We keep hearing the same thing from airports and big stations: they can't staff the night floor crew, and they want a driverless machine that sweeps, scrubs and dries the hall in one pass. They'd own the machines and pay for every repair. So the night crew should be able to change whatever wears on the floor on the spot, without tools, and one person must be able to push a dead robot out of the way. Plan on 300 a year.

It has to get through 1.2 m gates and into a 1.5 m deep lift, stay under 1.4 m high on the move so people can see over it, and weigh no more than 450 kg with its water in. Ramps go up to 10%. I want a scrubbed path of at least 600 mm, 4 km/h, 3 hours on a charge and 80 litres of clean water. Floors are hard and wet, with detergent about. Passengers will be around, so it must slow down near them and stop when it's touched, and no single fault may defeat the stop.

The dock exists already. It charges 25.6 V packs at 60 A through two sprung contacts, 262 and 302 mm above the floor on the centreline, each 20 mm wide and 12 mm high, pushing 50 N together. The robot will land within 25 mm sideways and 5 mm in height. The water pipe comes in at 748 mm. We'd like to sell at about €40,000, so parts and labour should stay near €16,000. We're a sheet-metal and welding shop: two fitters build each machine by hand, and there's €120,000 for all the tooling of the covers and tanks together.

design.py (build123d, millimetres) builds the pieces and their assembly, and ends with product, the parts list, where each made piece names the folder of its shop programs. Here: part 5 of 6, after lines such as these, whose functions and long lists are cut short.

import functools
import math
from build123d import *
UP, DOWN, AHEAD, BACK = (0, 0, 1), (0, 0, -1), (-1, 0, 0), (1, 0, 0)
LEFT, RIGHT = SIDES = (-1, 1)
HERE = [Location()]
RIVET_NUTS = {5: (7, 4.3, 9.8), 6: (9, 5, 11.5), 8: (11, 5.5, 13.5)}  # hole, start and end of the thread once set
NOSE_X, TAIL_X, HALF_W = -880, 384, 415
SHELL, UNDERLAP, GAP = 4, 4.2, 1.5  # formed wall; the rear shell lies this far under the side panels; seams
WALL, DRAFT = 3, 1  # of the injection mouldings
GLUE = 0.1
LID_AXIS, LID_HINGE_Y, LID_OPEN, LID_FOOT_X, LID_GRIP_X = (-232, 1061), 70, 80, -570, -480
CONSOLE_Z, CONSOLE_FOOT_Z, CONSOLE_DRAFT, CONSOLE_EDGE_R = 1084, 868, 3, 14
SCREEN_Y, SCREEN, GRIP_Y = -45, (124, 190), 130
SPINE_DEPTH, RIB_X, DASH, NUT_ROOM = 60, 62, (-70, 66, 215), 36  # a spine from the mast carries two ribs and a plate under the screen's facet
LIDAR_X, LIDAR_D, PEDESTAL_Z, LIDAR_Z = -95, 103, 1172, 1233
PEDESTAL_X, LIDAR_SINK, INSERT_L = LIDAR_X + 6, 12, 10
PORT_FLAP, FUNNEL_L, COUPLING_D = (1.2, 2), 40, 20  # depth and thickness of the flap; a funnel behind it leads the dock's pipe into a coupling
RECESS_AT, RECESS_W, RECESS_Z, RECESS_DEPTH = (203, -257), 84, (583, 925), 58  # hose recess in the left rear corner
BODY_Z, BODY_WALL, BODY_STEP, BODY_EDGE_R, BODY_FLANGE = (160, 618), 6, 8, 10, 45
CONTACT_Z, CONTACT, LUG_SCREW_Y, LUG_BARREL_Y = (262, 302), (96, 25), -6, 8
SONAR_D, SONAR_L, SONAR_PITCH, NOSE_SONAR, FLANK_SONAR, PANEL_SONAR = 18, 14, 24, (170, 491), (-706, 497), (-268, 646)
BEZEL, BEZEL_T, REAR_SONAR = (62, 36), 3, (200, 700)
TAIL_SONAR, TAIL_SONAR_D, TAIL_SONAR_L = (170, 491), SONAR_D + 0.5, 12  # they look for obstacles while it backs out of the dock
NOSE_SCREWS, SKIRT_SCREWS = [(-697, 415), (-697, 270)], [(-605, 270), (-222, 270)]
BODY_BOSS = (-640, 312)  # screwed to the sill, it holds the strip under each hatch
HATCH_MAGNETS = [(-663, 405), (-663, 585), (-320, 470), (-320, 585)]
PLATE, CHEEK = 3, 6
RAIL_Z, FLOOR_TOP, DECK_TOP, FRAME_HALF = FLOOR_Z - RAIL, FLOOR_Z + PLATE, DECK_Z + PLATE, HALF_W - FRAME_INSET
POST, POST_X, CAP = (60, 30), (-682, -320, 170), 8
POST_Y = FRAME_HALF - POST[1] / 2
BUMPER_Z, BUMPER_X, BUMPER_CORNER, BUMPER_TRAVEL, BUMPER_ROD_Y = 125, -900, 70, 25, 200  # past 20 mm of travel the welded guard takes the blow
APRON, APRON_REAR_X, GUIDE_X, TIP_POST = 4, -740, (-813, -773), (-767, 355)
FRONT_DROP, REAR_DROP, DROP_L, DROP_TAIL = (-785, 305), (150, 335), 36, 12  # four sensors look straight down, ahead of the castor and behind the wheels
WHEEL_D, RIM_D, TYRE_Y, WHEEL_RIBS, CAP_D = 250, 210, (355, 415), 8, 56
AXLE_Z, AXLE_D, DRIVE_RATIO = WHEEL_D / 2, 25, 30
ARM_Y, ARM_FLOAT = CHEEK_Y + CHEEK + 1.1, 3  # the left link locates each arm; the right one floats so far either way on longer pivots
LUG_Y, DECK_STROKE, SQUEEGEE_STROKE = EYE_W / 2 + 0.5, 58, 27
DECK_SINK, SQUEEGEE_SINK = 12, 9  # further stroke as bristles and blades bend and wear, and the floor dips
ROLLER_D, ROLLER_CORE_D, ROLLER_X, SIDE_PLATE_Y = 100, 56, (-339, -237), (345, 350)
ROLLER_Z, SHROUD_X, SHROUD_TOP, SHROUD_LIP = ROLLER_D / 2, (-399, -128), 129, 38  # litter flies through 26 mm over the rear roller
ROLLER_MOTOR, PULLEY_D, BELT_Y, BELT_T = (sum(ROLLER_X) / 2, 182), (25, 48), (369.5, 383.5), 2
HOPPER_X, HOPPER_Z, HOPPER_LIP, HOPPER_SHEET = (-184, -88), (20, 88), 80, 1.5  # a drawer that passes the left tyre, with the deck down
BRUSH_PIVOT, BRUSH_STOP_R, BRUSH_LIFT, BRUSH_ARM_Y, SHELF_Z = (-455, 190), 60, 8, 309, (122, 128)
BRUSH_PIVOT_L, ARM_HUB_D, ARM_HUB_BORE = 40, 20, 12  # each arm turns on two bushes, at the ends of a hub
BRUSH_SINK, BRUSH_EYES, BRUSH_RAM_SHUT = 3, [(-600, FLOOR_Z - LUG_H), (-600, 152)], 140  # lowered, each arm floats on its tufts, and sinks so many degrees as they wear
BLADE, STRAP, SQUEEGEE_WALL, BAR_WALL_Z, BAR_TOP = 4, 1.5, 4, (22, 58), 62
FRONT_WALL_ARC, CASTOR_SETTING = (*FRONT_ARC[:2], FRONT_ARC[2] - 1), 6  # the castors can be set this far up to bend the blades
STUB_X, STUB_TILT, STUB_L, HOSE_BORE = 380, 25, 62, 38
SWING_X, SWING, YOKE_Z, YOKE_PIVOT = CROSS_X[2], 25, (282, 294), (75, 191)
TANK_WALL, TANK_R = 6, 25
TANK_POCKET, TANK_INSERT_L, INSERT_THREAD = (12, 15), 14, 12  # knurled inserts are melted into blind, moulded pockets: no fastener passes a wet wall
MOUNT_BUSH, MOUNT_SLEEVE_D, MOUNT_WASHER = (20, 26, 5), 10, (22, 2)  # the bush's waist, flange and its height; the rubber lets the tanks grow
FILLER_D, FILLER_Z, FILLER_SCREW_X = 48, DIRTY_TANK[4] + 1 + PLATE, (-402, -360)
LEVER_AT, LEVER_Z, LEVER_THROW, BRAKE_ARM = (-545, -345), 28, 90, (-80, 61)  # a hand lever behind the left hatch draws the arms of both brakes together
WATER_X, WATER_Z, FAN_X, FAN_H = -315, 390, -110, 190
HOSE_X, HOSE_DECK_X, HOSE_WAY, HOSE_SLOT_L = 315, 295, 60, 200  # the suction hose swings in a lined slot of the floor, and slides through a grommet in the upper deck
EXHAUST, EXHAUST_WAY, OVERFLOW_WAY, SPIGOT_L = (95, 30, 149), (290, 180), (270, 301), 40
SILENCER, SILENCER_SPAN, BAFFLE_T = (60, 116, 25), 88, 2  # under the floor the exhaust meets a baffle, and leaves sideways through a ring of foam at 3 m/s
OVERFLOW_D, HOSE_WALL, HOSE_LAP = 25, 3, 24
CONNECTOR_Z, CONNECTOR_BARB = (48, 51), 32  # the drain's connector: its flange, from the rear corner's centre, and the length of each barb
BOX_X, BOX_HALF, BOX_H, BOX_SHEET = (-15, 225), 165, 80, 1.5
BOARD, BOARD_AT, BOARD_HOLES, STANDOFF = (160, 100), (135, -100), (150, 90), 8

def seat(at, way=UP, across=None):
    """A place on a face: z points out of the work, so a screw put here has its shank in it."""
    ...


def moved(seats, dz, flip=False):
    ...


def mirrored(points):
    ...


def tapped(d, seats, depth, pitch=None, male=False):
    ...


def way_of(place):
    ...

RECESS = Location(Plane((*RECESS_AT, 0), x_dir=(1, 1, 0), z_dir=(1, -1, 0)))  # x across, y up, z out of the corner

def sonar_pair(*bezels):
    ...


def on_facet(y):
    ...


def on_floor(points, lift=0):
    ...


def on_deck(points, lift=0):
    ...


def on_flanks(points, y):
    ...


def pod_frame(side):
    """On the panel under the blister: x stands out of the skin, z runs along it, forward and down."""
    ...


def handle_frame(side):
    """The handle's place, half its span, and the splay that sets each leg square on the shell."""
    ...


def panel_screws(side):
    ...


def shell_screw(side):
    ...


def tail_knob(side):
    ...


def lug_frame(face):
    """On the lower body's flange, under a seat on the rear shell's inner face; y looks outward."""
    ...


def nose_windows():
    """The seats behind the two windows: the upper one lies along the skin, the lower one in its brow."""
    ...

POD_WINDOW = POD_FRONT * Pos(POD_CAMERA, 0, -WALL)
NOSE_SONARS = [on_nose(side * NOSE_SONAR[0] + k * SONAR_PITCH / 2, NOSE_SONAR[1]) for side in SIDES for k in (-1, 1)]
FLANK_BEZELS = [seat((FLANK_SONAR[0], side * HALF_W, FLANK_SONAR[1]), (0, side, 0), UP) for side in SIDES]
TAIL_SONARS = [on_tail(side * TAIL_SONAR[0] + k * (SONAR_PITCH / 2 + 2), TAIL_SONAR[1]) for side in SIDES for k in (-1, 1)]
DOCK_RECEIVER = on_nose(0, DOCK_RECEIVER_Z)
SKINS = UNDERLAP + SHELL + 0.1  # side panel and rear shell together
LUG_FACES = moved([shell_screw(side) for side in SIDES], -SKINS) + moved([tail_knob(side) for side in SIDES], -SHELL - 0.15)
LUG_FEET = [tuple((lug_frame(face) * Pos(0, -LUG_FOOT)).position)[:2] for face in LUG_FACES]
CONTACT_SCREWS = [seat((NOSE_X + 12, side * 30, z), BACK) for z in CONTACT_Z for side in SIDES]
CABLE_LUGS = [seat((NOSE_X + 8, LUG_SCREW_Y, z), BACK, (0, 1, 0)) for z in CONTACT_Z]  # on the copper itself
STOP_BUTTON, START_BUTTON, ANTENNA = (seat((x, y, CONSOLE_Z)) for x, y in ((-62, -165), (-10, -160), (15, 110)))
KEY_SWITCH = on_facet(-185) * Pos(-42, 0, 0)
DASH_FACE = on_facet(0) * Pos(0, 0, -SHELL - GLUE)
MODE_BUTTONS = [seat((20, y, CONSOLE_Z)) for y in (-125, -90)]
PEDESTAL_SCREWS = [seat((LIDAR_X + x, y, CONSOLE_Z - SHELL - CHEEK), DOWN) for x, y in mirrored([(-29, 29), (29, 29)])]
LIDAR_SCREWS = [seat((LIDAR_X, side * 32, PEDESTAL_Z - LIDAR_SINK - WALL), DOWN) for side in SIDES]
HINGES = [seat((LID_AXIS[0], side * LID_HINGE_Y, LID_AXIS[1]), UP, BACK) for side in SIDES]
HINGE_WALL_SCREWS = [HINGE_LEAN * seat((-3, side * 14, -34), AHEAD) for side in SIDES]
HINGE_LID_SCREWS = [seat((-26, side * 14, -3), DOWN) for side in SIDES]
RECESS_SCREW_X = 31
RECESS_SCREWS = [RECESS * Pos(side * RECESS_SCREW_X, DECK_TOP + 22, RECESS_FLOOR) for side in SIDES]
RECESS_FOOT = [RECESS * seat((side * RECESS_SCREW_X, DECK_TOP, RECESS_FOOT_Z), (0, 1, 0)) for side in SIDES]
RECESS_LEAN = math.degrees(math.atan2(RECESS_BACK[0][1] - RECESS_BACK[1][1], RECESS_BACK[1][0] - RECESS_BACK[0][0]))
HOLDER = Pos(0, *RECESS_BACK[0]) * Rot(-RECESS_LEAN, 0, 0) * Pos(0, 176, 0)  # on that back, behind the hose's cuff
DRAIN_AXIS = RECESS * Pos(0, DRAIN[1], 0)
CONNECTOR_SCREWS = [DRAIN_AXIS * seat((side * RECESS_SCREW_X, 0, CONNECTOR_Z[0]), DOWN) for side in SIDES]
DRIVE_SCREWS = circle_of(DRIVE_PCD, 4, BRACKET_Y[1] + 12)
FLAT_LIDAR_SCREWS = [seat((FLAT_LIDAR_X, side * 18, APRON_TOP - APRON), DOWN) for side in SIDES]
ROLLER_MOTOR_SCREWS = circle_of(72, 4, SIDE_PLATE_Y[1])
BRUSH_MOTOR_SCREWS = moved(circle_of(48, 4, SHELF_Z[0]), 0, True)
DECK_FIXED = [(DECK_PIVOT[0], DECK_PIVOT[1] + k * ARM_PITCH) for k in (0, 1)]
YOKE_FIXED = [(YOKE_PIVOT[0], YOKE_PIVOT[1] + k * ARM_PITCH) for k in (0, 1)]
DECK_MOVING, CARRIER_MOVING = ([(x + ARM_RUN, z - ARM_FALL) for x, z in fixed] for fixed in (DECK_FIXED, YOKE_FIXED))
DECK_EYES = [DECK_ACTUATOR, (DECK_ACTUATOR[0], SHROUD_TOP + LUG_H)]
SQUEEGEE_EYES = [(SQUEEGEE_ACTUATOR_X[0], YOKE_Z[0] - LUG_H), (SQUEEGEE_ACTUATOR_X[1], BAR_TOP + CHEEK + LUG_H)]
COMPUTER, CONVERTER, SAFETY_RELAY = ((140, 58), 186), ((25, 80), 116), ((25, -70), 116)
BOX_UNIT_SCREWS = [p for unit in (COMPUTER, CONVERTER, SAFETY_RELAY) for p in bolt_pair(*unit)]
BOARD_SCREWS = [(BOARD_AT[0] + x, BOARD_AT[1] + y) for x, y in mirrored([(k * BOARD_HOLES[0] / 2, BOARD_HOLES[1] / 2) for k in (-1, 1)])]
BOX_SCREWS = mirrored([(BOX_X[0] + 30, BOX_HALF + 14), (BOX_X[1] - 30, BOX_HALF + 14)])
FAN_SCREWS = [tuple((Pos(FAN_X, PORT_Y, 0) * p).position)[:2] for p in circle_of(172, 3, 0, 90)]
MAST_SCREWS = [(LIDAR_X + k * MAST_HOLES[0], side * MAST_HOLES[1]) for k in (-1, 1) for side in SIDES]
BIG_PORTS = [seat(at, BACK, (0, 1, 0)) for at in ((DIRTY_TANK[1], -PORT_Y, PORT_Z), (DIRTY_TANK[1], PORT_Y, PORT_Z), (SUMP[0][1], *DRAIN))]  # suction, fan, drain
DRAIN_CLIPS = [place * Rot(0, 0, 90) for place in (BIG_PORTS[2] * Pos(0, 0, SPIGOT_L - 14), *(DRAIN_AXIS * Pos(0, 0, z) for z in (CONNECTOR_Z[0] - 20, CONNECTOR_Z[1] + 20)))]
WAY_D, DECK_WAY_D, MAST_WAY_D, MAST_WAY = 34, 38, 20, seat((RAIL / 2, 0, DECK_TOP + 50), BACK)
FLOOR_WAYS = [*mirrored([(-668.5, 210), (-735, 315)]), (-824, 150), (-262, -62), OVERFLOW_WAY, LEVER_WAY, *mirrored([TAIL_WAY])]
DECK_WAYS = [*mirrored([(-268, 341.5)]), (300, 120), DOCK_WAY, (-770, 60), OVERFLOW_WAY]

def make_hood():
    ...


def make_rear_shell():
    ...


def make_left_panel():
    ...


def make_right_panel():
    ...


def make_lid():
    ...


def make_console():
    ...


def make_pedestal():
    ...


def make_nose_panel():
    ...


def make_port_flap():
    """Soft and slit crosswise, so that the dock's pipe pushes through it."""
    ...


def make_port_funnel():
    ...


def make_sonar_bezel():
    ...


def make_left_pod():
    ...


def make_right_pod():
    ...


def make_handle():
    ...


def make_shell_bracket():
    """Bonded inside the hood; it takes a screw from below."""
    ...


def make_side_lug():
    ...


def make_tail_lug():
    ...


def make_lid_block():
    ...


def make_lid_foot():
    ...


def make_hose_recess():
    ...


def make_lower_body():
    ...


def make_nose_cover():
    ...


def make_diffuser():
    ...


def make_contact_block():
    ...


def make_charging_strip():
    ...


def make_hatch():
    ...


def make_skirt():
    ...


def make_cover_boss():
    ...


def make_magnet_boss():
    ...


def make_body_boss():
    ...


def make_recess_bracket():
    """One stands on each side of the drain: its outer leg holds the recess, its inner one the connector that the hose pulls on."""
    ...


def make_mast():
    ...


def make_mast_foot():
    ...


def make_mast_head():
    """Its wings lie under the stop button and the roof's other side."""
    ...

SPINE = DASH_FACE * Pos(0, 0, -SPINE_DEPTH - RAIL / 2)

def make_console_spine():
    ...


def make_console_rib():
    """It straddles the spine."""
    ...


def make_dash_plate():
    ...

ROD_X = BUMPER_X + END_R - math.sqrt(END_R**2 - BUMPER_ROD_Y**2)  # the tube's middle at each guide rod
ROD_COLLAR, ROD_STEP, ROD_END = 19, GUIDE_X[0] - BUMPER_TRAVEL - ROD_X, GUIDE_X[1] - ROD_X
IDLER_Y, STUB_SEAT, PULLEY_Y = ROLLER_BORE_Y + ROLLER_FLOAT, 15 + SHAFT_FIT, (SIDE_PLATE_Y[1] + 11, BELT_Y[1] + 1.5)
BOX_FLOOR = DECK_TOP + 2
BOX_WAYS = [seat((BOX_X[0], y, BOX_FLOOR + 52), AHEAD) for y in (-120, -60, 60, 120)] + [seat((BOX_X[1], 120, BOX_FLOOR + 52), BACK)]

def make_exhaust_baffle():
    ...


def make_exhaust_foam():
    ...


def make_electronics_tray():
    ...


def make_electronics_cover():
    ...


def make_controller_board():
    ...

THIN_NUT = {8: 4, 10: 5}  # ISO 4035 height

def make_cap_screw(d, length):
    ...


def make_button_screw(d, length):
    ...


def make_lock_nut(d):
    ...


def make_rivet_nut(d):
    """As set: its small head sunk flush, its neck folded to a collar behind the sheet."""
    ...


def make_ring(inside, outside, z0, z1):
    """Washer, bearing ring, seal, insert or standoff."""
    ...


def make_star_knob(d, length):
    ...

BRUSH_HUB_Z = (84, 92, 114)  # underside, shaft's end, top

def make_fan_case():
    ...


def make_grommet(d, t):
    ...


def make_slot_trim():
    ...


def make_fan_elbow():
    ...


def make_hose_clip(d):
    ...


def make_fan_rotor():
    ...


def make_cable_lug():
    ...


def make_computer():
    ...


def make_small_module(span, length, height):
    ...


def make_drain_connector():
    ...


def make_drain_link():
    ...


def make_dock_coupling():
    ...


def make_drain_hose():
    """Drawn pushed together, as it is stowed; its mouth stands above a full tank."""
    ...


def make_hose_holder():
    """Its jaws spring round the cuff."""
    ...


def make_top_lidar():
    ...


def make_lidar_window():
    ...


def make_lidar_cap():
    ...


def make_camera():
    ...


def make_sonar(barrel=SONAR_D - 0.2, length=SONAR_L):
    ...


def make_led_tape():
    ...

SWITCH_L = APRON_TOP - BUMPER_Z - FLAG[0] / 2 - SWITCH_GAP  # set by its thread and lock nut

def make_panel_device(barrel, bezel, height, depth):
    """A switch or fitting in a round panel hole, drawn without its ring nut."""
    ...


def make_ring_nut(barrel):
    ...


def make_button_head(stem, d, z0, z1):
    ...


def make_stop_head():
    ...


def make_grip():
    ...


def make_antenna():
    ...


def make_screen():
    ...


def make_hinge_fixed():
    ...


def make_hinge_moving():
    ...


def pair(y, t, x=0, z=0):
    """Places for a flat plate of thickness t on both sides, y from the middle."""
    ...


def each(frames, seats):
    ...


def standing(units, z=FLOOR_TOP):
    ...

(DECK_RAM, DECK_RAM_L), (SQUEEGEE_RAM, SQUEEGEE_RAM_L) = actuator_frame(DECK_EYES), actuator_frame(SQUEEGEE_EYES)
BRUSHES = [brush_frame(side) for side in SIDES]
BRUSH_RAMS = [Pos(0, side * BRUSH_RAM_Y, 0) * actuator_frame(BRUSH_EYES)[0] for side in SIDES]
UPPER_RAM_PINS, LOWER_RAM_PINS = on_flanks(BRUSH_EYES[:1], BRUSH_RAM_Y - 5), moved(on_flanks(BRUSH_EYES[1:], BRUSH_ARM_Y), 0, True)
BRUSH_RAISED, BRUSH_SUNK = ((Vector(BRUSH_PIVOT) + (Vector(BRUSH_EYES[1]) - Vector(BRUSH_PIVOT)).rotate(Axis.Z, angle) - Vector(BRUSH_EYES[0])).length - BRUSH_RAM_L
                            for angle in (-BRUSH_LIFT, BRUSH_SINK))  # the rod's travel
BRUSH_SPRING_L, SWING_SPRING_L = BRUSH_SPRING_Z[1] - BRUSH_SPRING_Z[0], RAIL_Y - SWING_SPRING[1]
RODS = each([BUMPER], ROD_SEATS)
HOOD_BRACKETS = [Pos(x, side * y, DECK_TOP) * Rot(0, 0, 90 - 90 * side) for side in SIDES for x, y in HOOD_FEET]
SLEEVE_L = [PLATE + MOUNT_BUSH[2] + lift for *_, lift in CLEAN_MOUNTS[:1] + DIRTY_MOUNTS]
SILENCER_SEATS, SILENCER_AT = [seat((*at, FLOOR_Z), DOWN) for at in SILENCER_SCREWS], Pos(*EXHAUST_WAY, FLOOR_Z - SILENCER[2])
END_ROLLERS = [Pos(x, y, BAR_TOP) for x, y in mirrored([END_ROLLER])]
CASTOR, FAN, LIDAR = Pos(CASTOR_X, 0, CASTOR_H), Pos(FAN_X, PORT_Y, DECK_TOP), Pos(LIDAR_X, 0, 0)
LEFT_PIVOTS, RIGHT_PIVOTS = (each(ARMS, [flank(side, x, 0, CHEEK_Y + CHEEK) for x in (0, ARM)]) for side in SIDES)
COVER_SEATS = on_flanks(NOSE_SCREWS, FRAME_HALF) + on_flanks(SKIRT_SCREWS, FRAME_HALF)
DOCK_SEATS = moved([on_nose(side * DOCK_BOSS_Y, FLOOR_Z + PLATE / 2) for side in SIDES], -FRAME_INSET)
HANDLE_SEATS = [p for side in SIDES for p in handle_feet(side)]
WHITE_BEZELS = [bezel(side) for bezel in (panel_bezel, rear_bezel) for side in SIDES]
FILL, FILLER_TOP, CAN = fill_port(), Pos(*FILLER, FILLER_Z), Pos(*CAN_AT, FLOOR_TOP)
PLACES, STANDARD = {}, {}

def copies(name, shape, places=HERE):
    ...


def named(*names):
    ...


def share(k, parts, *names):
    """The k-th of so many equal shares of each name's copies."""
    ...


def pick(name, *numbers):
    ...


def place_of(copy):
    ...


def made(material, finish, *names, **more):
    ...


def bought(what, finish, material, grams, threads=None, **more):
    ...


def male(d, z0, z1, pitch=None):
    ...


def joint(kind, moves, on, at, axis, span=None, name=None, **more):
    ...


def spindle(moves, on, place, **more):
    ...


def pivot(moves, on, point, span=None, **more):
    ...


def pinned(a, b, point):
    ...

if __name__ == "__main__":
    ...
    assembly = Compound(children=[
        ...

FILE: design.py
        *copies("Body washer", make_ring(8.4, 24, 0, 2), on_deck(mirrored([(POST_X[2], POST_Y)]), BODY_WALL)),  # Body washer
        *copies("Body screw", make_cap_screw(8, 20), on_deck(mirrored([(POST_X[2], POST_Y)]), BODY_WALL + 2)),  # Body screw
        *copies("Floor grommet", make_grommet(WAY_D, PLATE), on_floor(FLOOR_WAYS)),  # Floor grommet
        *copies("Deck grommet", make_grommet(DECK_WAY_D, PLATE), on_deck(DECK_WAYS)),  # Deck grommet
        *copies("Hose grommet", make_grommet(HOSE_WAY, PLATE), on_deck([(HOSE_DECK_X, 0)])),  # Hose grommet
        *copies("Slot trim", make_slot_trim(), on_floor([(HOSE_X, 0)])),  # Slot trim
        *copies("Box grommet", make_grommet(WAY_D, BOX_FLOOR - DECK_TOP), BOX_WAYS),  # Box grommet
        *copies("Mast grommet", make_grommet(MAST_WAY_D, 2), [LIDAR * MAST_WAY]),  # Mast grommet
        *copies("Head grommet", make_grommet(MAST_WAY_D, CHEEK), [Pos(LIDAR_X, 0, CONSOLE_Z - SHELL)]),  # Head grommet
        *copies("Fan", make_fan_case(), [FAN]),  # Fan
        *copies("Fan rotor", make_fan_rotor(), [FAN]),  # Fan rotor
        *copies("Fan screw", make_cap_screw(6, 16), on_deck(FAN_SCREWS, 4)),  # Fan screw
        *copies("Fan elbow", make_fan_elbow()),  # Fan elbow
        *copies("Hose clip", make_hose_clip(HOSE_BORE + 8), [moved(BIG_PORTS, SPIGOT_L - 12)[1], FAN * Pos(0, 0, FAN_H + 13)]),  # Hose clip
        *copies("Exhaust foam", make_exhaust_foam(), [SILENCER_AT]),  # Exhaust foam
        *copies("Exhaust baffle", make_exhaust_baffle(), moved([SILENCER_AT], -BAFFLE_T)),  # Exhaust baffle
        *copies("Baffle sleeve", make_ring(5.3, MOUNT_SLEEVE_D, 0, SILENCER[2]), SILENCER_SEATS),  # Baffle sleeve
        *copies("Baffle screw", make_cap_screw(5, 40), moved(SILENCER_SEATS, SILENCER[2] + BAFFLE_T)),  # Baffle screw
        *copies("Electronics tray", make_electronics_tray()),  # Electronics tray
        *copies("Electronics cover", make_electronics_cover()),  # Electronics cover
        *copies("Board standoff", make_ring(3, 4.2, 0, STANDOFF), on_deck(BOARD_SCREWS)),  # Board standoff
        *copies("Controller board", make_controller_board(), [Pos(*BOARD_AT, DECK_TOP + STANDOFF)]),  # Controller board
        *copies("Board screw", make_cap_screw(3, 6), on_deck(BOARD_SCREWS, STANDOFF + 1.6)),  # Board screw
        *copies("Computer", make_computer(), standing([COMPUTER], BOX_FLOOR)),  # Computer
        *copies("Converter", make_small_module(CONVERTER[1], 56, 32), standing([CONVERTER], BOX_FLOOR)),  # Converter
        *copies("Safety relay", make_small_module(SAFETY_RELAY[1], 44, 34), standing([SAFETY_RELAY], BOX_FLOOR)),  # Safety relay
        *copies("Box unit screw", make_cap_screw(5, 16), on_deck(BOX_UNIT_SCREWS, 2 + PLATE)),  # Box unit screw
        *copies("Box screw", make_cap_screw(5, 12), on_deck(BOX_SCREWS, BOX_SHEET)),  # Box screw
        *copies("Mast", make_mast(), [LIDAR]),  # Mast
        *copies("Mast foot", make_mast_foot(), [Pos(LIDAR_X, 0, DECK_TOP)]),  # Mast foot
        *copies("Mast head", make_mast_head(), [Pos(LIDAR_X, 0, CONSOLE_Z - SHELL - CHEEK)]),  # Mast head
        *copies("Console spine", make_console_spine(), [SPINE]),  # Console spine
        *copies("Console rib", make_console_rib(), [DASH_FACE * Pos(k * RIB_X, 0, 0) for k in (-1, 1)]),  # Console rib
        *copies("Dash plate", make_dash_plate(), [DASH_FACE]),  # Dash plate
        *copies("Mast screw", make_cap_screw(6, 16), on_deck(MAST_SCREWS, CHEEK)),  # Mast screw
        *copies("Console", make_console()),  # Console
        *copies("Pedestal", make_pedestal()),  # Pedestal
        *copies("Pedestal insert", make_ring(6, 7, -INSERT_L, 0), moved(PEDESTAL_SCREWS, -SHELL - CHEEK)),  # Pedestal insert
        *copies("Pedestal screw", make_cap_screw(6, 20), PEDESTAL_SCREWS),  # Pedestal screw
        *copies("Lidar base", make_top_lidar(), [LIDAR]),  # Lidar base
        *copies("Lidar window", make_lidar_window(), [LIDAR]),  # Lidar window
        *copies("Lidar cap", make_lidar_cap(), [LIDAR]),  # Lidar cap
        *copies("Lidar screw", make_cap_screw(5, 10), LIDAR_SCREWS),  # Lidar screw
        *copies("Stop button", make_panel_device(22, 30, 10, 46), [STOP_BUTTON]),  # Stop button
        *copies("Stop button head", make_stop_head(), [STOP_BUTTON]),  # Stop button head
        *copies("Start button", make_panel_device(22, 36, 6, 40), [START_BUTTON]),  # Start button
        *copies("Start button cap", make_button_head(21, 21.5, 5, 9), [START_BUTTON]),  # Start button cap
        *copies("Key switch", make_panel_device(22, 29, 8, 44), [KEY_SWITCH]),  # Key switch
        *copies("Key switch knob", make_button_head(17, 22, 12, 28), [KEY_SWITCH]),  # Key switch knob
        *copies("Jog encoder", make_panel_device(22, 30, 8, 36), [on_facet(GRIP_Y)]),  # Jog encoder
        *copies("Jog wheel", make_grip(), [on_facet(GRIP_Y)]),  # Jog wheel
        *copies("Large ring nut", make_ring_nut(22), [STOP_BUTTON, START_BUTTON, KEY_SWITCH, on_facet(GRIP_Y)]),  # Large ring nut
        *copies("Mode button", make_panel_device(16, 20, 3, 28), MODE_BUTTONS),  # Mode button
        *copies("Small ring nut", make_ring_nut(16), MODE_BUTTONS),  # Small ring nut
        *copies("Antenna", make_antenna(), [ANTENNA]),  # Antenna
        *copies("Antenna nut", make_ring_nut(10), [ANTENNA]),  # Antenna nut
        *copies("Screen", make_screen(), [on_facet(SCREEN_Y)]),  # Screen
        *copies("Lid", make_lid()),  # Lid
        *copies("Lid block", make_lid_block()),  # Lid block
        *copies("Lid foot", make_lid_foot()),  # Lid foot
        *copies("Lid insert", make_ring(4, 5, -8, 0), moved(each(HINGES, HINGE_LID_SCREWS), -3)),  # Lid insert
        *copies("Hinge fixed leaf", make_hinge_fixed(), HINGES),  # Hinge fixed leaf
        *copies("Hinge moving leaf", make_hinge_moving(), HINGES),  # Hinge moving leaf
        *copies("Lid screw", make_cap_screw(4, 10), each(HINGES, HINGE_LID_SCREWS)),  # Lid screw
        *copies("Hinge screw", make_cap_screw(4, 14), each(HINGES, HINGE_WALL_SCREWS)),  # Hinge screw
        *copies("Hinge nut", make_lock_nut(4), moved(each(HINGES, HINGE_WALL_SCREWS), -3 - SHELL, True)),  # Hinge nut
        *copies("Hood", make_hood()),  # Hood
        *copies("Shell bracket", make_shell_bracket(), HOOD_BRACKETS),  # Shell bracket
        *copies("Bracket nut", make_rivet_nut(6), moved(HOOD_BRACKETS, 0, True)),  # Bracket nut
        *copies("Nose panel", make_nose_panel()),  # Nose panel
        *copies("Port flap", make_port_flap(), moved([FILL], -sum(PORT_FLAP))),  # Port flap
        *copies("Port funnel", make_port_funnel(), [FILL]),  # Port funnel

        *copies("Dock coupling", make_dock_coupling(), [FILL]),  # Dock coupling
        *copies("Camera", make_camera(), moved(nose_windows() + [pod_frame(side) * POD_WINDOW for side in SIDES], -0.1)),  # Camera
        *copies("Rear shell", make_rear_shell()),  # Rear shell
        *copies("Hood screw", make_cap_screw(6, 16), moved(HOOD_BRACKETS, -PLATE, True)),  # Hood screw
        *copies("Side lug", make_side_lug(), [lug_frame(face) for face in LUG_FACES[:2]]),  # Side lug
        *copies("Tail lug", make_tail_lug(), [lug_frame(face) for face in LUG_FACES[2:]]),  # Tail lug
        *copies("Lug nut", make_rivet_nut(5), LUG_FACES),  # Lug nut
        *copies("Lug screw", make_cap_screw(6, 25), on_deck(LUG_FEET, BODY_WALL + PLATE)),  # Lug screw
        *copies("Rear shell screw", make_button_screw(5, 20), moved([shell_screw(side) for side in SIDES], 0.05)),  # Rear shell screw
        *copies("Tail knob", make_star_knob(5, 16), moved([tail_knob(side) for side in SIDES], 0.05)),  # Tail knob
        *copies("Left panel", make_left_panel()),  # Left panel
        *copies("Right panel", make_right_panel()),  # Right panel
        *copies("Panel screw", make_button_screw(5, 16), moved([p for side in SIDES for p in panel_screws(side)], 0.05)),  # Panel screw
        *copies("Panel nut", make_lock_nut(5), moved([p for side in SIDES for p in panel_screws(side)], -SKINS, True)),  # Panel nut
        *copies("Left pod", make_left_pod(), [pod_frame(LEFT)]),  # Left pod
        *copies("Right pod", make_right_pod(), [pod_frame(RIGHT)]),  # Right pod
        *copies("Handle", make_handle(), [handle_frame(side)[0] * Pos(0, 0, 0.3) for side in SIDES]),  # Handle
        *copies("Handle washer", make_ring(5.3, 15, 0, 2), moved(HANDLE_SEATS, -SKINS - 0.55, True)),  # Handle washer
        *copies("Handle screw", make_cap_screw(5, 18), moved(HANDLE_SEATS, -SKINS - 2.55, True)),  # Handle screw
        *copies("White bezel", make_sonar_bezel(), moved(WHITE_BEZELS, GLUE)),  # White bezel
        *copies("Panel sonar", make_sonar(), moved(sonar_pair(*WHITE_BEZELS), GLUE + BEZEL_T)),  # Panel sonar
        *copies("Hose recess", make_hose_recess(), [RECESS]),  # Hose recess
        *copies("Recess bracket", make_recess_bracket(), [Location(RECESS_AT, -135) * Pos(side * RECESS_SCREW_X, 0, 0) for side in SIDES[::-1]]),  # Recess bracket
        *copies("Recess nut", make_rivet_nut(5), [p for pair_of in zip(moved(RECESS_SCREWS, -WALL), moved(CONNECTOR_SCREWS, CONNECTOR_Z[0] - CONNECTOR_Z[1])) for p in pair_of]),  # Recess nut
        *copies("Recess screw", make_button_screw(5, 12), RECESS_SCREWS),  # Recess screw
        *copies("Recess foot screw", make_cap_screw(5, 14), moved(RECESS_FOOT, PLATE)),  # Recess foot screw
        *copies("Drain hose", make_drain_hose(), [RECESS]),  # Drain hose
        *copies("Drain connector", make_drain_connector(), [DRAIN_AXIS]),  # Drain connector
        *copies("Connector screw", make_cap_screw(5, 14), CONNECTOR_SCREWS),  # Connector screw
        *copies("Drain link", make_drain_link()),  # Drain link
        *copies("Drain clip", make_hose_clip(HOSE_BORE + 2 * HOSE_WALL), DRAIN_CLIPS + [BIG_PORTS[0] * Pos(0, 0, -TANK_WALL - 20) * Rot(0, 0, 90)]),  # Drain clip
        *copies("Hose holder", make_hose_holder(), [RECESS * HOLDER]),  # Hose holder
        *copies("Holder screw", make_button_screw(5, 16), moved([RECESS * HOLDER], 4)),  # Holder screw
        *copies("Holder nut", make_lock_nut(5), moved([RECESS * HOLDER], -WALL * math.cos(math.radians(RECESS_LEAN)), True)),  # Holder nut
        *copies("Lower body", make_lower_body()),  # Lower body
        *copies("Body boss", make_body_boss(), on_flanks([BODY_BOSS], FRAME_HALF)),  # Body boss
        *copies("Boss insert", make_ring(5, 6, -8, 0), moved(on_flanks([BODY_BOSS], FRAME_HALF), GLUE, True)),  # Boss insert
        *copies("Boss screw", make_cap_screw(5, 12), moved(on_flanks([BODY_BOSS], FRAME_HALF), -PLATE, True)),  # Boss screw
        *copies("Tail sonar", make_sonar(SONAR_D, TAIL_SONAR_L), moved(TAIL_SONARS, -0.15)),  # Tail sonar
        *copies("Sonar nut", make_ring_nut(SONAR_D), moved(TAIL_SONARS, SHELL - BODY_WALL - 0.1)),  # Sonar nut
        *copies("Nose cover", make_nose_cover()),  # Nose cover
        *copies("Diffuser", make_diffuser()),  # Diffuser
        *copies("LED tape", make_led_tape()),  # LED tape
        *copies("Dark bezel", make_sonar_bezel(), moved(FLANK_BEZELS, GLUE)),  # Dark bezel
        *copies("Nose sonar", make_sonar(), NOSE_SONARS + moved(sonar_pair(*FLANK_BEZELS), GLUE + BEZEL_T)),  # Nose sonar
        *copies("Dock receiver", make_sonar(), [DOCK_RECEIVER]),  # Dock receiver
        *copies("Contact block", make_contact_block()),  # Contact block
        *copies("Charging strip", make_charging_strip(), [Pos(0, 0, z) for z in CONTACT_Z]),  # Charging strip
        *copies("Contact screw", make_cap_screw(4, 10), CONTACT_SCREWS),  # Contact screw
        *copies("Cable lug", make_cable_lug(), CABLE_LUGS),  # Cable lug
        *copies("Terminal washer", make_ring(5.3, 11, 0, 1.2), moved(CABLE_LUGS, PLATE)),  # Terminal washer
        *copies("Terminal screw", make_cap_screw(5, 10), moved(CABLE_LUGS, PLATE + 1.2)),  # Terminal screw
        *copies("Skirt", make_skirt(), pair(HALF_W - SHELL, SHELL)),  # Skirt
        *copies("Cover boss", make_cover_boss(), COVER_SEATS + DOCK_SEATS),  # Cover boss
        *copies("Cover screw", make_button_screw(5, 30), on_flanks(NOSE_SCREWS, HALF_W + 0.05) + on_flanks(SKIRT_SCREWS, HALF_W)),  # Cover screw
        *copies("Hatch", make_hatch(), pair(HALF_W - SHELL, SHELL)),  # Hatch
        *copies("Magnet boss", make_magnet_boss(), on_flanks(HATCH_MAGNETS, FRAME_HALF)),  # Magnet boss
        *copies("Magnet", make_ring(0, 12, 0, 3), on_flanks(HATCH_MAGNETS, FRAME_HALF)),  # Magnet
    ])

    STEEL, STAINLESS, ALUMINIUM = "mild steel S235", "stainless steel 304", "aluminium 6061-T6"
    WHITE, DARK, BLACK = "#eceeea paint", "#24282e paint", "black paint"
    DRIVE_UNIT = "planetary gearbox motor 30:1, brushless 24 V 500 W 3000 rpm, hollow shaft 20, spring brake 4 N m with hand release, safety encoder with two outputs"
    ACTUATOR = "electric linear actuator 24 V, 750 N, 15 mm/s, stroke 100, self-locking, pulling only (floating rod), with bushed eyes and adjustable end switches"
    BRUSH_RAM = "compact electric linear actuator 24 V 0.4 A, 100 N, 10 mm/s, stroke 35, self-locking, pulling only (floating rod), with bushed eyes and adjustable end switches, IP65"
    ROLLER_DRIVE, BRUSH_DRIVE = "dc motor 24 V 370 W 1750 rpm, keyed shaft 12, IP65", "dc gear motor 24 V 60 W, 30:1, 100 rpm, D-shaft 12, IP65"
    MAIN_CASTOR, SMALL_CASTOR = "swivel castor, top plate 140 x 110, 150 x 75 polyurethane, 400 kg", "squeegee castor 40 x 17, stem M10"
    SUCTION, TOP_LIDAR = "brushless suction fan motor 24 V 560 W 17 kPa, two stages, driver built in", "16-line lidar 12 V 8 W, Ethernet"
    STOP, START = "emergency stop button 22 mm, 42 mm head, twist release, 2 NC", "push button 22 mm, 1 NO, 24 V"
    KEY, JOG, HINGE = "key switch 22 mm, 2 NO, 24 V", "jog wheel with encoder, 22 mm, 5 V", "concealed torque hinge 44 mm, 3.5 N m, 80 degree stop, for M4"
    RELEASE = "over-centre hand lever for a Bowden cable, 90 degrees, with position switch"

    def shoulder(length):
        return bought(f"shoulder screw 10 x {length}, M8, ISO 7379, A2, with locking patch", "stainless steel", STAINLESS, 14 + 0.6 * length, male(8, 0, -13))

    def locked(standard, d, length):
        return bought(f"{standard} M{d} x {length}, A2, with locking patch", "stainless steel", STAINLESS, round(0.0062 * d * d * (length + 2 * d), 1), male(d, 0, -length))

    def rivet_nut(d):
        _, start, end = RIVET_NUTS[d]
        what = f"blind rivet nut M{d}, small countersunk head, sheet {'3-5.5' if d == 8 else '0.5-3'}, A2"
        return bought(what, "stainless steel", STAINLESS, round(0.08 * d * d, 1), tapped(d, [Pos(0, 0, -start)], end - start), set=True)

    def star_knob(d, length):
        return bought(f"star knob M{d} x {length}", "black plastic", "PA6", 5 * d, male(d, 0, -length))

    def key(width, length):
        return bought(f"parallel key DIN 6885 A {width} x {min(width, 7)} x {length}, A4", "stainless steel", "stainless steel 316", round(width * width * length * 0.007))

    def device(what, finish, barrel, pitch):
        return bought(what, finish, "PA6", 2 * barrel, male(barrel, 0, -12, pitch))

    def sleeve(d, length):
        return bought(f"spacer sleeve M{d}, {MOUNT_SLEEVE_D} x {length}, A2", "stainless steel", STAINLESS, round(0.4 * length, 1))

    def ring_nut(d, pitch):
        return bought(f"ring nut M{d} x {pitch}", "grey plastic", "PA6", 3, tapped(d, [Pos(0, 0, -SHELL)], 5, pitch))

    SMALL_BUSH = bought("flanged polymer bush 10 x 12 x 10, flange 18", "grey plastic", "acetal (POM)", 1)
    THICK_WASHER = bought("thick washer DIN 7349 M5", "stainless steel", STAINLESS, 2.5)
    SONAR = "ultrasonic sensor 18 mm, 12 V"

    pieces = {
        **made("ABS", WHITE, "Hood", "Rear shell", "Left panel", "Right panel", "Lid", "Console", "Pedestal", "Nose panel", "Left pod", "Right pod"),
        **{name: made("ABS", finish, "Sonar bezel")["Sonar bezel"] for name, finish in (("White bezel", WHITE), ("Dark bezel", DARK))},
        **made("PA12", "white plastic", "Lid block", "Lid foot", "Contact block", "Port funnel"),
        **made("rubber EPDM", "#eceeea rubber", "Port flap"),
        **made("PP", "grey plastic", "Debris basket"),
        **made("TPE", "#6e7173 rubber", "Wheel cap"),
        **made("HDPE", "#24282e plastic", "Lower body", "Body boss"),
        **made("HDPE", "#dfe3e0 plastic", "Clean tank", "Recovery tank"),
        **made("ABS", DARK, "Nose cover", "Hatch", "Skirt"),
        **made("ABS", "black plastic", "Cover boss", "Magnet boss", "Hose recess", "Belt guard"),
        **made("acrylic", "#dfe6ff plastic", "Diffuser"),
        **made("acrylic", "clear", "Tank lid"),
        **made("acetal (POM)", "orange plastic", "End roller"),
        **made("copper", "copper", "Charging strip"),
        **made(STEEL, BLACK, "Floor plate", "Frame rail", "Cross member", "Sill", "Frame post", "Post cap", "Deck beam", "Lift beam", "Exhaust stub", "Drive bracket", "Drive gusset", "Castor bracket",
               "Deck hanger", "Brush hanger", "Spring lug", "Actuator gallows", "Swing pin", "Apron hanger", "Apron", "Guard tube", "Bumper tube", "Bumper rod", "Upper deck",
               "Battery runner", "Mast post", "Mast cap", "Mast", "Mast foot", "Mast head", "Console spine", "Console rib", "Dash plate", "Slot wall", "Sensor tab", "Flap holder"),
        **made(STAINLESS, "stainless steel", "Handle", "Tip post", "Seal sleeve", "End washer", "Arm link", "Arm tube", "Clevis lug", "Deck shroud", "Left deck side", "Right deck side",
               "Spray bar", "Roller door", "Deck tower", "Drive stub", "Idler stub", "Bumper flag", "Flap spacer", "Flap pin", "Hopper pan", "Hopper rail", "Brush cheek", "Brush shelf", "Brush arm hub", "Yoke plate", "Yoke hub",
               "Yoke cheek", "Carrier plate", "Carrier tower", "Squeegee top", "Rear wall", "Front wall", "Hose stub", "Rear strap", "Front strap", "Exhaust baffle", "Recess bracket", "Shell bracket",
               "Side lug", "Tail lug", "Filler plate"),
        **made("stainless steel 430", "stainless steel", "Hopper end"),  # ferritic, for the magnet
        **made("steel C45", "blackened steel", "Axle shaft"),
        **made(ALUMINIUM, "aluminium", "Axle housing", "Seal cover", "Bearing carrier", "Roller pulley", "Motor pulley"),
        **made("acetal (POM)", "white plastic", "Bumper guide"),
        **made("aluminium A356", WHITE, "Wheel"),
        **made("aluminium 5052-H32", "aluminium", "Electronics tray", "Electronics cover"),
        **made("rubber NR", "#6f706b rubber", "Tyre"),
        **made("rubber NR", "#d8402f rubber", "Rear blade", "Front blade"),
        **made("rubber NR", "black rubber", "Deck flap", "Tank pad"),
        **made("foam", "black rubber", "Tank gasket"),
        **made("foam", "#55585a rubber", "Exhaust foam"),  # open-cell, 20 pores an inch
        **made("FR4", "green", "Controller board"),
        **STANDARD,
        **{f"Axle bearing {ring}": bought("sealed ball bearing 6205-2RS", "steel", "bearing steel 100Cr6", grams) for ring, grams in (("inner", 40), ("outer", 88))},
        **{f"Roller bearing {ring}": bought("stainless sealed ball bearing 6202-2RS", "steel", "stainless steel 440C", grams) for ring, grams in (("inner", 13), ("outer", 32))},
        **{name: rivet_nut(d) for name, d in (("Floor nut", 5), ("Small deck nut", 5), ("Large deck nut", 6), ("Cover nut", 5), ("Recess nut", 5),
                                              ("Lug nut", 5), ("Bracket nut", 6), ("Rail nut", 8), ("Runner nut", 8), ("Knob nut", 8))},
        "End bolt": locked("hexagon bolt ISO 4017", 10, 25), "Stub screw": locked("button head screw ISO 7380", 5, 10), "Pulley screw": locked("button head screw ISO 7380", 5, 10),
        "Side brush screw": bought("star knob M6 x 20, with locking patch", "black plastic", "PA6", 30, male(6, 0, -20)), "Bumper screw": locked("socket cap screw ISO 4762", 6, 30),
        **{name: bought(f"rubber grommet for a {d} mm hole", "black rubber", "rubber EPDM", 2) for name, d in (
            ("Floor grommet", WAY_D), ("Deck grommet", DECK_WAY_D), ("Hose grommet", HOSE_WAY), ("Box grommet", WAY_D), ("Mast grommet", MAST_WAY_D), ("Head grommet", MAST_WAY_D))},
        "Slot trim": bought("rubber edge trim for 3 mm sheet, 0.47 m", "black rubber", "rubber EPDM", 7),
        **{name: {"bought": what} for name, what in (
            ("Pedestal insert", "INSERT M6x10"), ("Lid insert", "INSERT M4x8"), ("Boss insert", "INSERT M5x8"), ("Board standoff", "STANDOFF M3x8"), ("Magnet", "MAGNET 12x3"))},
        **{name: shoulder(length) for name, length in (
            ("Arm pivot", 10), ("Long pivot", 10 + 2 * ARM_FLOAT), ("Actuator pin", 40), ("Brush pivot", BRUSH_PIVOT_L), ("Brush stop", 10), ("Upper spring post", 10), ("Lower spring post", 10), ("Swing stop", 10),
            ("Upper lift pin", 10), ("Lower lift pin", 10), ("Yoke spring post", 10), ("Rail spring post", 10), ("End roller pin", 25))},
        "Squeegee knob": star_knob(8, 20), "Tank lid knob": star_knob(6, 20), "Door knob": star_knob(5, 10), "Tail knob": star_knob(5, 16),
        "Thumb screw": bought("knurled thumb screw DIN 653 M6 x 20, A2, blackened", "blackened steel", STAINLESS, 21, male(6, 0, -20)),
        "Strap screw": bought("knurled thumb screw DIN 653 M4 x 10, A2", "stainless steel", STAINLESS, 5.5, male(4, 0, -10)),
        "Hopper catch": bought("rubber-coated pot magnet 25 x 7, stud M5, 40 N", "black rubber", "neodymium and steel", 18, male(5, 0, -5)),
        "Gearbox key": key(6, 32), "Wheel key": key(8, 32), "Roller key": key(6, 25), "Pulley key": key(5, 16),
        "Arm bush": SMALL_BUSH, "Brush bush": SMALL_BUSH, "Panel sonar": bought(SONAR, "#eceeea plastic", "ABS", 12), "Nose sonar": bought(SONAR, "#3a3f45 plastic", "ABS", 12),
        "Tail sonar": bought("ultrasonic sensor M18 x 1, 12 V", "#3a3f45 plastic", "ABS", 14, male(SONAR_D, 0, -TAIL_SONAR_L, 1)), "Sonar nut": ring_nut(SONAR_D, 1),
        "Drop sensor": bought("optical distance sensor M18 x 1, 24 V, 50 to 500 mm, two outputs made while it sees the floor, IP67", "black plastic", "PBT-GF30", 25, male(SONAR_D, DROP_TAIL, 0, 1)),
        "Drop sensor nut": ring_nut(SONAR_D, 1), "Dock receiver": bought("infrared docking receiver 18 mm, 12 V", "#15181c plastic", "PC", 10),
        "Body washer": bought("large washer ISO 7093 M8", "stainless steel", STAINLESS, 6), "Stub washer": bought("large washer DIN 440 M5", "stainless steel", STAINLESS, 3.6),
        "Pulley washer": THICK_WASHER, "Handle washer": THICK_WASHER,
        "Terminal washer": bought("conical spring washer DIN 6796 M5, A2", "stainless steel", STAINLESS, 0.7), "Cable lug": bought("angled cable lug 16 mm2, M5, tinned", "nickel", "copper", 9),
        "Yoke bush": bought("flanged polymer bush 30 x 34 x 26, flange 42", "grey plastic", "acetal (POM)", 9),
        "Axle seal": bought("shaft seal 32 x 47 x 7, NBR", "black rubber", "rubber NBR", 12),
        "Bumper spring": bought("compression spring 2 x 23, free length 64, 2.5 N/mm", "stainless steel", "stainless spring steel 301", 13),
        "Roller spring": bought("compression spring 1 x 7.6, free length 34, 2 N/mm, one end coil widened to grip in its bore", "stainless steel", "stainless spring steel 301", 2),
        "Brush spring": bought("extension spring 1.2 x 11, free length 110, 0.4 N/mm", "stainless steel", "stainless spring steel 301", 15),
        "Swing spring": bought("extension spring 3.5 x 24, free length 195, 3.6 N/mm", "stainless steel", "stainless spring steel 301", 215),
        "Bumper switch": bought("inductive safety switch M12, 4 mm range, 24 V, two monitored outputs made while its flag is there", "nickel", "brass", 50, male(12, 0, -SWITCH_L, 1)),
        "Flat lidar": bought("2D safety lidar 12 V 4 W, Ethernet, with protective-field outputs", "black plastic", "PC", 250, tapped(4, [seat((0, s.position.Y, 0), DOWN) for s in FLAT_LIDAR_SCREWS], 10)),
        "Castor plate": bought(MAIN_CASTOR, "zinc steel", "steel", 800), "Castor fork": bought(MAIN_CASTOR, "zinc steel", "steel", 1200),
        "Castor wheel": bought(MAIN_CASTOR, "#55585a plastic", "polyurethane", 1700),
        "Drive gearbox": bought(DRIVE_UNIT, "aluminium", "aluminium and steel", 3200, tapped(10, moved(DRIVE_SCREWS, -20), 12)),
        "Drive output": bought(DRIVE_UNIT, "steel", "steel", 350), "Drive stator": bought(DRIVE_UNIT, BLACK, "steel and copper", 2600),
        "Drive rotor": bought(DRIVE_UNIT, "steel", "steel", 1200), "Drive brake": bought(DRIVE_UNIT, "zinc steel", "steel", 1100), "Drive encoder": bought(DRIVE_UNIT, "black plastic", "PA6", 80),
        "Actuator case": bought(ACTUATOR, "aluminium", "aluminium and zinc", 850), "Actuator rod": bought(ACTUATOR, "chrome", STAINLESS, 300),
        "Brush lift case": bought(BRUSH_RAM, "black anodised aluminium", "aluminium and zinc", 110), "Brush lift rod": bought(BRUSH_RAM, "chrome", STAINLESS, 30),
        "Roller brush": bought("cylindrical scrubbing brush 100 x 680, keyed bores 18", "#3a3f45 plastic", "PP", 1700),
        "Roller motor": bought(ROLLER_DRIVE, BLACK, "steel", 3600, tapped(6, moved(ROLLER_MOTOR_SCREWS, -5), 14)),
        "Roller motor rotor": bought(ROLLER_DRIVE, "steel", "steel", 1700, tapped(5, [Pos(0, 0, PULLEY_Y[1] - 1)], 12)),
        "Belt": bought("elastic ribbed belt 6 PJ 381", "black rubber", "rubber EPDM", 24),
        "Hose tail": bought("hose tail M10 x 1 for 8 mm hose, with sealing ring", "stainless steel", STAINLESS, 14, male(10, 0, -7, 1)),
        "Brush motor": bought(BRUSH_DRIVE, BLACK, "steel", 1400, tapped(5, moved(BRUSH_MOTOR_SCREWS, SHELF_Z[0] - SHELF_Z[1]), 10)),
        "Brush motor shaft": bought(BRUSH_DRIVE, "steel", "steel", 50, tapped(6, [seat((0, 0, BRUSH_HUB_Z[1]), DOWN)], 15)),
        "Side brush": bought("side brush 330, nylon bristles, D-bore 12", "#1b1d20 plastic", "PA6", 380),
        "Bar castor fork": bought(SMALL_CASTOR, "stainless steel", STAINLESS, 90, male(10, BAR_TOP + 12, BAR_WALL_Z[1] - CASTOR_SETTING - THIN_NUT[10])),
        "Bar castor wheel": bought(SMALL_CASTOR, "grey plastic", "polyurethane", 25),
        "Bar castor knob": bought("star knob with M10 insert", "orange plastic", "PA6", 35, tapped(10, [seat((0, 0, 0), DOWN)], 20)),
        "Battery": bought("lithium iron phosphate battery 25.6 V 230 Ah with shrouded socket; its management board has a shunt, counts the charge and reports on CAN", "#30343a paint", "steel case", 47000),
        "Battery plug": bought("two-pole battery plug 175 A with two signal contacts, finger-safe", "red plastic", "PC", 180),
        "Motor driver": bought("two-channel motor driver 24 V, 2 x 60 A, with encoder inputs, CAN, and a safe torque off that also drops its brake output", "black anodised aluminium", "aluminium", 650),
        "Contactor": bought("dc contactor 250 A, coil 24 V, with mirror contact and terminal boots", "black plastic", "PA6", 450),
        "Main fuse": bought("covered fuse holder with 150 A slow fuse", "black plastic", "PA6", 160),
        "Precharge module": bought("precharge relay with 10 ohm resistor, coil 24 V", "black plastic", "PA6", 70), "Charging diode": bought("ideal diode module 24 V 80 A", "aluminium", "aluminium", 90),
        "Lever base": bought(RELEASE, "zinc steel", "steel", 190), "Brake lever": bought(RELEASE, "red plastic", "steel and PVC", 110),
        "Fuse block": bought("blade fuse block, two 150 A feeds and negative bus: 7.5 and 5 A fuses on the first, 30, 20 and 5 A on the second", "black plastic", "PA6", 120),
        "Strainer": bought("water strainer with shut-off valve, 10 mm tails", "grey plastic", "PP", 140), "Water valve": bought("solenoid valve 24 V 6 W, 10 mm tails", "black plastic", "PA6", 180),
        "Water pump": bought("diaphragm pump 24 V 30 W, 3 l/min", "black plastic", "PP", 750), "Detergent can": bought("detergent canister 2.5 l with suction cap", "white plastic", "HDPE", 160),
        "Dosing pump": bought("dosing pump 24 V 5 W", "grey plastic", "PP", 130), "Can cradle": bought("floor holder for a 2.5 l canister", "black plastic", "PP", 90),
        "Drain cock": bought("drain cock, barbed neck 16", "black plastic", "PP", 14), "Dock coupling": bought("self-sealing water coupling with 12 mm tail", "nickel", "brass", 110),
        "Filler neck": bought("filler neck M48 x 2 for 38 mm hose", "black plastic", "PP", 30, male(FILLER_D, 15, 3, 2) + male(FILLER_D, 0, -16, 2)),
        "Filler nut": bought("ring nut M48 x 2", "black plastic", "PP", 5, tapped(FILLER_D, [Pos(0, 0, -PLATE)], 6, 2)),
        "Filler cap": bought("screw cap M48 x 2", "blue plastic", "PP", 16, tapped(FILLER_D, [seat((0, 0, 4), DOWN)], 11, 2)),
        "Tank insert": bought("blind heat-set insert M6 x 14, knurled, for a 12 mm pocket, A2", "stainless steel", STAINLESS, 10, tapped(6, HERE, INSERT_THREAD)),
        "Mount bush": bought("flanged rubber bush 10 x 20 x 8, flange 26", "black rubber", "rubber EPDM", 4), "Mount washer": bought("large washer DIN 440 M6", "stainless steel", STAINLESS, 5.5),
        **{f"{size} mount sleeve": sleeve(6, length) for size, length in zip(("Short", "Middle", "Long"), SLEEVE_L)}, "Baffle sleeve": sleeve(5, SILENCER[2]),
        "Small tank seal": bought("tank bushing for a 16 mm fitting, hole 22", "black rubber", "rubber EPDM", 3),
        "Large tank seal": bought("tank bushing for a 44 mm fitting, hole 50", "black rubber", "rubber EPDM", 8),
        "Small spigot": bought("barbed tank fitting, neck 16, tail 12", "black plastic", "PP", 4), "Large spigot": bought("barbed tank fitting, neck 44, tail 38", "black plastic", "PP", 22),
        "Inlet spigot": bought("barbed tank fitting, neck 44, two tails 38", "black plastic", "PP", 29), "Overflow spigot": bought("barbed tank fitting, neck 44, tail 25", "black plastic", "PP", 26),
        "Float valve": bought("slim float valve 8 bar, side entry, barbed neck 44, tail 12", "grey plastic", "PP", 70),
        "Drain connector": bought("flanged hose connector, two barbs 38", "black plastic", "PA6-GF30", 34),
        "Drain link": bought("suction hose 38 x 3, EPDM, 0.5 m", "black rubber", "rubber EPDM", 230), "Inlet hose": bought("suction hose 38 x 3, EPDM, 80 long", "black rubber", "rubber EPDM", 36),
        "Drain clip": bought("worm-drive hose clip 32 to 50", "stainless steel", STAINLESS, 20), "Hose holder": bought("snap-in pipe clip 48", "black plastic", "PP", 7),
        "Level switch": bought("float level switch 24 V, barbed neck 16", "white plastic", "PP", 20), "Float cage": bought("float shut-off cage, O-ring spigot for a 38 mm fitting", "grey plastic", "PP", 110),
        "Fan": bought(SUCTION, "zinc steel", "steel", 2100), "Fan rotor": bought(SUCTION, "aluminium", "aluminium and steel", 600),
        "Computer": bought("fanless navigation computer 12 V 45 W, Ethernet, USB, two CAN ports", "black anodised aluminium", "aluminium", 1500),
        "Converter": bought("dc converter 24 V to 12 V, 120 W, with on-off input", "aluminium", "aluminium", 320), "Safety relay": bought("programmable two-channel safety controller 24 V: 20 inputs, two encoder inputs for safe speed and direction, contactor monitoring, CAN", "yellow plastic", "PA6", 300),
        "Lidar base": bought(TOP_LIDAR, "aluminium", "aluminium", 350, tapped(5, [seat((0, s.position.Y, PEDESTAL_Z - LIDAR_SINK), DOWN) for s in LIDAR_SCREWS], 9)),
        "Lidar window": bought(TOP_LIDAR, "#10283c plastic", "PC", 380), "Lidar cap": bought(TOP_LIDAR, "aluminium", "aluminium", 140),
        "Stop button": device(STOP, "yellow plastic", 22, 1.5), "Stop button head": bought(STOP, "red plastic", "PA6", 14),
        "Start button": device(START, "#c9ccd0 plastic", 22, 1.5), "Start button cap": bought(START, "#3a3f45 plastic", "PA6", 4),
        "Key switch": device(KEY, "chrome", 22, 1.5), "Key switch knob": bought(KEY, "red plastic", "PA6", 8),
        "Jog encoder": device(JOG, "black plastic", 22, 1.5), "Jog wheel": bought(JOG, "black plastic", "PA6", 110),
        "Mode button": device("piezo push button 16 mm, 24 V", "stainless steel", 16, 1), "Antenna": device("stub antenna, 4G and WLAN, M10", "black plastic", 10, 1),
        "Large ring nut": ring_nut(22, 1.5), "Small ring nut": ring_nut(16, 1), "Antenna nut": ring_nut(10, 1),
        "Screen": bought("7 inch touch screen 12 V 6 W", "#0d1014 plastic", "glass and ABS", 420),
        "Hinge fixed leaf": bought(HINGE, "black paint", "zinc", 45), "Hinge moving leaf": bought(HINGE, "black paint", "zinc", 35),
        "Camera": bought("depth camera, USB 5 V 2 W", "#15181c plastic", "aluminium and glass", 45),
        "Fan elbow": bought("elbow hose 38 mm, 90 degrees, EPDM", "black rubber", "rubber EPDM", 130), "Hose clip": bought("worm-drive hose clip 32 to 50", "stainless steel", STAINLESS, 20),
        "Drain hose": bought("stretch drain hose 38 mm, 0.3 to 1.2 m, with cuff and plug", "black rubber", "rubber EPDM", 260),
        "LED tape": bought("sealed LED tape 24 V 7 W", "#dfe6ff plastic", "polyurethane", 30),
    }

    HANDS, ROLLS = ("left", "right"), ("front", "rear")
    DECK_SIDES = named("Left deck side", "Right deck side")
    FLAP_PARTS = ("Flap spacer", "Flap pin", "Flap holder", "Deck flap", "Flap screw", "Thumb screw")

    def pivots(*numbers):
        return pick("Arm pivot", *numbers) + pick("Long pivot", *numbers) + pick("Pivot nut", *numbers, *(k + len(LEFT_PIVOTS) for k in numbers))

    bodies = {
        "frame": ["Floor plate-1"],
        "castor fork": named("Castor fork"), "castor wheel": named("Castor wheel"),
        "bumper": named("Bumper tube", "Bumper rod", "Bumper flag", "Bumper screw"),
        **{arm: share(k, 4, "Arm link", "Arm tube", "Arm bush") for k, arm in enumerate(("lower deck arm", "upper deck arm", "lower squeegee arm", "upper squeegee arm"))},
        "deck": named("Deck shroud", "Spray bar", "Hose tail", "Deck tower", "Roller door", "Door pin", "Door knob", "Bearing carrier", "Roller bearing outer", "Carrier screw", "Roller motor",
                      "Roller motor screw", "Belt", "Belt guard", "Guard screw", "Hopper rail", "Hopper catch")
                + DECK_SIDES + share(1, 2, *FLAP_PARTS) + pivots(2, 4) + pick("Clevis lug", 1, 2) + ["Actuator pin-2", "Actuator nut-2"],
        "hopper": named("Hopper pan", "Hopper end") + share(0, 2, *FLAP_PARTS), "brake lever": named("Brake lever"),
        "deck actuator": ["Actuator case-1"], "deck rod": ["Actuator rod-1"], "squeegee actuator": ["Actuator case-2"], "squeegee rod": ["Actuator rod-2"],
        "yoke": named("Yoke plate", "Yoke hub", "Yoke cheek", "Yoke bush", "Swing stop", "Yoke spring post")
                + pivots(5, 7) + pick("Clevis lug", 3, 4) + ["Actuator pin-3", "Actuator nut-3"],
        "squeegee": named("Carrier plate", "Carrier tower", "Squeegee top", "Rear wall", "Front wall", "Hose stub", "Rear blade", "Front blade", "Rear strap", "Front strap", "Strap screw",
                          "Squeegee knob", "Knob nut", "End roller pin", "End roller nut", "Bar castor fork", "Bar castor knob", "Bar castor nut")
                    + pivots(6, 8) + pick("Clevis lug", 5, 6) + ["Actuator pin-4", "Actuator nut-4"],
        "lid": named("Lid", "Lid block", "Lid foot", "Lid insert", "Hinge moving leaf", "Lid screw"),
        "fan": named("Fan rotor"), "stop button": named("Stop button head"), "jog wheel": named("Jog wheel"),
    }

    # The start button, the key and the screwed height setting of the squeegee's castors move too, but have no joints here
    joints = [
        spindle("castor fork", "frame", CASTOR), spindle("castor wheel", "castor fork", place_of("Castor wheel-1")),
        joint("slide", "bumper", "frame", RODS[0].position, BACK, (0, BUMPER_TRAVEL)),
        pivot("deck actuator", "frame", DECK_EYES[0]), joint("slide", "deck rod", "deck actuator", DECK_RAM.position, way_of(DECK_RAM), (-DECK_STROKE, DECK_SINK), "deck lift"),
        pivot("lower deck arm", "frame", DECK_FIXED[0]), pivot("upper deck arm", "frame", DECK_FIXED[1]), pivot("deck", "lower deck arm", DECK_MOVING[0]),
        joint("slide", "hopper", "deck", (sum(HOPPER_X) / 2, 0, HOPPER_Z[0]), (0, LEFT, 0), (0, 2 * SIDE_PLATE_Y[1]), comes_out=True, holds_by=["Hopper end-2", "Hopper catch-1"]),
        joint("hinge", "brake lever", "frame", (*LEVER_AT, FLOOR_TOP + LEVER_Z), (0, LEFT, 0), (0, LEVER_THROW), holds_by=["Brake lever-1", "Lever base-1"]),
        joint("hinge", "yoke", "frame", (SWING_X, 0, YOKE_Z[0]), UP, (-SWING, SWING), "squeegee swing"),
        pivot("squeegee actuator", "yoke", SQUEEGEE_EYES[0]),
        joint("slide", "squeegee rod", "squeegee actuator", SQUEEGEE_RAM.position, way_of(SQUEEGEE_RAM), (-SQUEEGEE_STROKE, SQUEEGEE_SINK), "squeegee lift"),
        pivot("lower squeegee arm", "yoke", YOKE_FIXED[0]), pivot("upper squeegee arm", "yoke", YOKE_FIXED[1]), pivot("squeegee", "lower squeegee arm", CARRIER_MOVING[0]),
        pivot("lid", "frame", LID_AXIS, (0, LID_OPEN), holds_by=["Hinge moving leaf-1", "Hinge fixed leaf-1"]),
        spindle("fan", "frame", FAN), spindle("jog wheel", "frame", on_facet(GRIP_Y)),
        joint("slide", "stop button", "frame", STOP_BUTTON.position, DOWN, (0, 4.8), holds_by=["Stop button head-1", "Stop button-1"]),
    ]
    stops = [
        {"joint": "bumper", "at": 0, "between": ["Bumper flag-1", "Bumper guide-1"]}, {"joint": "bumper", "at": BUMPER_TRAVEL, "between": ["Bumper rod-1", "Bumper guide-1"]},
        {"joint": "squeegee swing", "at": SWING, "between": ["Swing stop-2", "Cross member-3"]}, {"joint": "squeegee swing", "at": -SWING, "between": ["Swing stop-1", "Cross member-3"]},
        {"joint": "lid", "at": 0, "between": ["Lid foot-1", "Recovery tank-1"]}, {"joint": "lid", "at": LID_OPEN, "between": ["Hinge moving leaf-1", "Hinge fixed leaf-1"]},
        {"joint": "hopper", "at": 0, "between": ["Hopper end-2", "Hopper catch-1"]}, *({"joint": "brake lever", "at": at, "between": ["Brake lever-1", "Lever base-1"]} for at in (0, LEVER_THROW)),
    ]
    drives = [
        {"joint": "deck lift", "by": ["Actuator case-1", "Actuator rod-1"], "rated": 750, "peak": 1000, "speed": 15, "brake": True},
        {"joint": "squeegee lift", "by": ["Actuator case-2", "Actuator rod-2"], "rated": 750, "peak": 1000, "speed": 15, "brake": True},
        {"joint": "fan", "by": ["Fan-1", "Fan rotor-1"], "rated": 0.25, "peak": 0.5, "speed": 108000},
    ]
    # The actuators only pull: lowered, deck, squeegee and side brushes float on the floor under their own weight. The rods' free travel has no joint here
    loops = [pinned("upper deck arm", "deck", DECK_MOVING[1]), pinned("deck rod", "deck", DECK_EYES[1]),
             pinned("upper squeegee arm", "squeegee", CARRIER_MOVING[1]), pinned("squeegee rod", "squeegee", SQUEEGEE_EYES[1])]
    couples, springs = [], []

    def spring(copy, length, a, b, way):
        return {"copy": copy, "from": [a, tuple(place_of(copy).position)], "to": [b, tuple((place_of(copy) * Pos(Vector(way) * length)).position)]}

    for k, (hand, roll) in enumerate(zip(HANDS, ROLLS)):
        n, wheel, arm = k + 1, f"{hand} wheel", f"{hand} brush arm"
        bodies |= {
            wheel: share(k, 2, "Axle shaft", "Axle bearing inner", "Seal sleeve", "Gearbox key", "Wheel key", "Wheel", "Tyre", "Wheel cap", "Drive output") + [f"End washer-{n}", f"End bolt-{n}"],
            f"{hand} rotor": [f"Drive rotor-{n}"],
            arm: share(k, 2, "Brush cheek", "Brush shelf", "Brush arm hub", "Brush bush", "Brush motor", "Brush motor screw", "Lower spring post", "Spring post nut", "Lower lift pin", "Lift pin nut"),
            f"{hand} brush actuator": [f"Brush lift case-{n}"], f"{hand} brush rod": [f"Brush lift rod-{n}"],
            f"{hand} brush": share(k, 2, "Brush motor shaft", "Side brush", "Side brush screw"),
            f"{roll} roller": share(k, 2, "Roller brush", "Drive stub", "Idler stub", "Roller spring", "Pulley key", "Roller pulley")
                              + [copy for name in ("Roller key", "Roller bearing inner", "Stub washer", "Stub screw") for copy in pick(name, n, n + 2)],
            f"{roll} roller motor": share(k, 2, "Roller motor rotor", "Motor pulley", "Pulley washer", "Pulley screw"),
            f"{hand} end roller": [f"End roller-{n}"], f"{hand} bar castor": [f"Bar castor wheel-{n}"],
        }
        joints += [
            pivot(wheel, "frame", (0, AXLE_Z)) | {"at": (0, SIDES[k] * sum(TYRE_Y) / 2, AXLE_Z)}, pivot(f"{hand} rotor", "frame", (0, AXLE_Z)),
            pivot(arm, "frame", BRUSH_PIVOT), spindle(f"{hand} brush", arm, BRUSHES[k]), pivot(f"{hand} brush actuator", "frame", BRUSH_EYES[0]),
            joint("slide", f"{hand} brush rod", f"{hand} brush actuator", BRUSH_RAMS[k].position, DOWN, (BRUSH_RAISED, BRUSH_SUNK), f"{hand} brush lift"),
            pivot(f"{roll} roller", "deck", (ROLLER_X[k], ROLLER_Z)), pivot(f"{roll} roller motor", "deck", ROLLER_MOTOR),
            spindle(f"{hand} end roller", "squeegee", END_ROLLERS[k]), spindle(f"{hand} bar castor", "squeegee", place_of(f"Bar castor wheel-{n}")),
        ]
        stops += [{"joint": f"{hand} brush lift", "at": BRUSH_SUNK, "between": [f"Brush cheek-{n}", f"Brush stop-{n}"]}]
        loops += [pinned(f"{hand} brush rod", arm, BRUSH_EYES[1]) | {"at": tuple(LOWER_RAM_PINS[k].position)}]
        couples += [
            {"follows": f"{hand} rotor", "drive": wheel, "ratio": DRIVE_RATIO, "between": [f"Drive rotor-{n}", f"Drive output-{n}"], "unit": True},
            {"follows": f"{roll} roller motor", "drive": f"{roll} roller", "between": [f"Motor pulley-{n}", f"Roller pulley-{n}"], "belt": f"Belt-{n}"},
        ]
        drives += [
            {"joint": wheel, "by": [f"Drive stator-{n}", f"Drive rotor-{n}"], "rated": 40, "peak": 80, "speed": 600, "brake": True},
            {"joint": f"{roll} roller", "by": [f"Roller motor-{n}", f"Roller motor rotor-{n}"], "rated": 3.7, "peak": 8, "speed": 5470},
            {"joint": f"{hand} brush", "by": [f"Brush motor-{n}", f"Brush motor shaft-{n}"], "rated": 4.5, "peak": 9, "speed": 600},
            {"joint": f"{hand} brush lift", "by": [f"Brush lift case-{n}", f"Brush lift rod-{n}"], "rated": 100, "peak": 150, "speed": 10, "brake": True},
        ]
        springs += [spring(f"Bumper spring-{n}", GUIDE_X[0] - ROD_X - ROD_COLLAR, "bumper", "frame", UP),
                    spring(f"Brush spring-{n}", BRUSH_SPRING_L, arm, "frame", BACK), spring(f"Swing spring-{n}", SWING_SPRING_L, "yoke", "frame", BACK)]

    FLOOR, SHROUD, YOKE, CARRIER, BAR = (named(name) for name in ("Floor plate", "Deck shroud", "Yoke plate", "Carrier plate", "Squeegee top"))
    CLEAN_SEALS, DIRTY_SEALS = named("Small tank seal")[:4] + named("Large tank seal")[3:], ["Small tank seal-5"] + named("Large tank seal")[:3]
    CLEAN_FITTINGS = named("Small spigot", "Drain cock") + pick("Level switch", 1, 2) + ["Large spigot-3"] + named("Overflow spigot", "Float valve")
    DIRTY_FITTINGS = ["Level switch-3", "Inlet spigot-1"] + pick("Large spigot", 1, 2)
    SLEEVES = named("Short mount sleeve", "Middle mount sleeve", "Long mount sleeve")
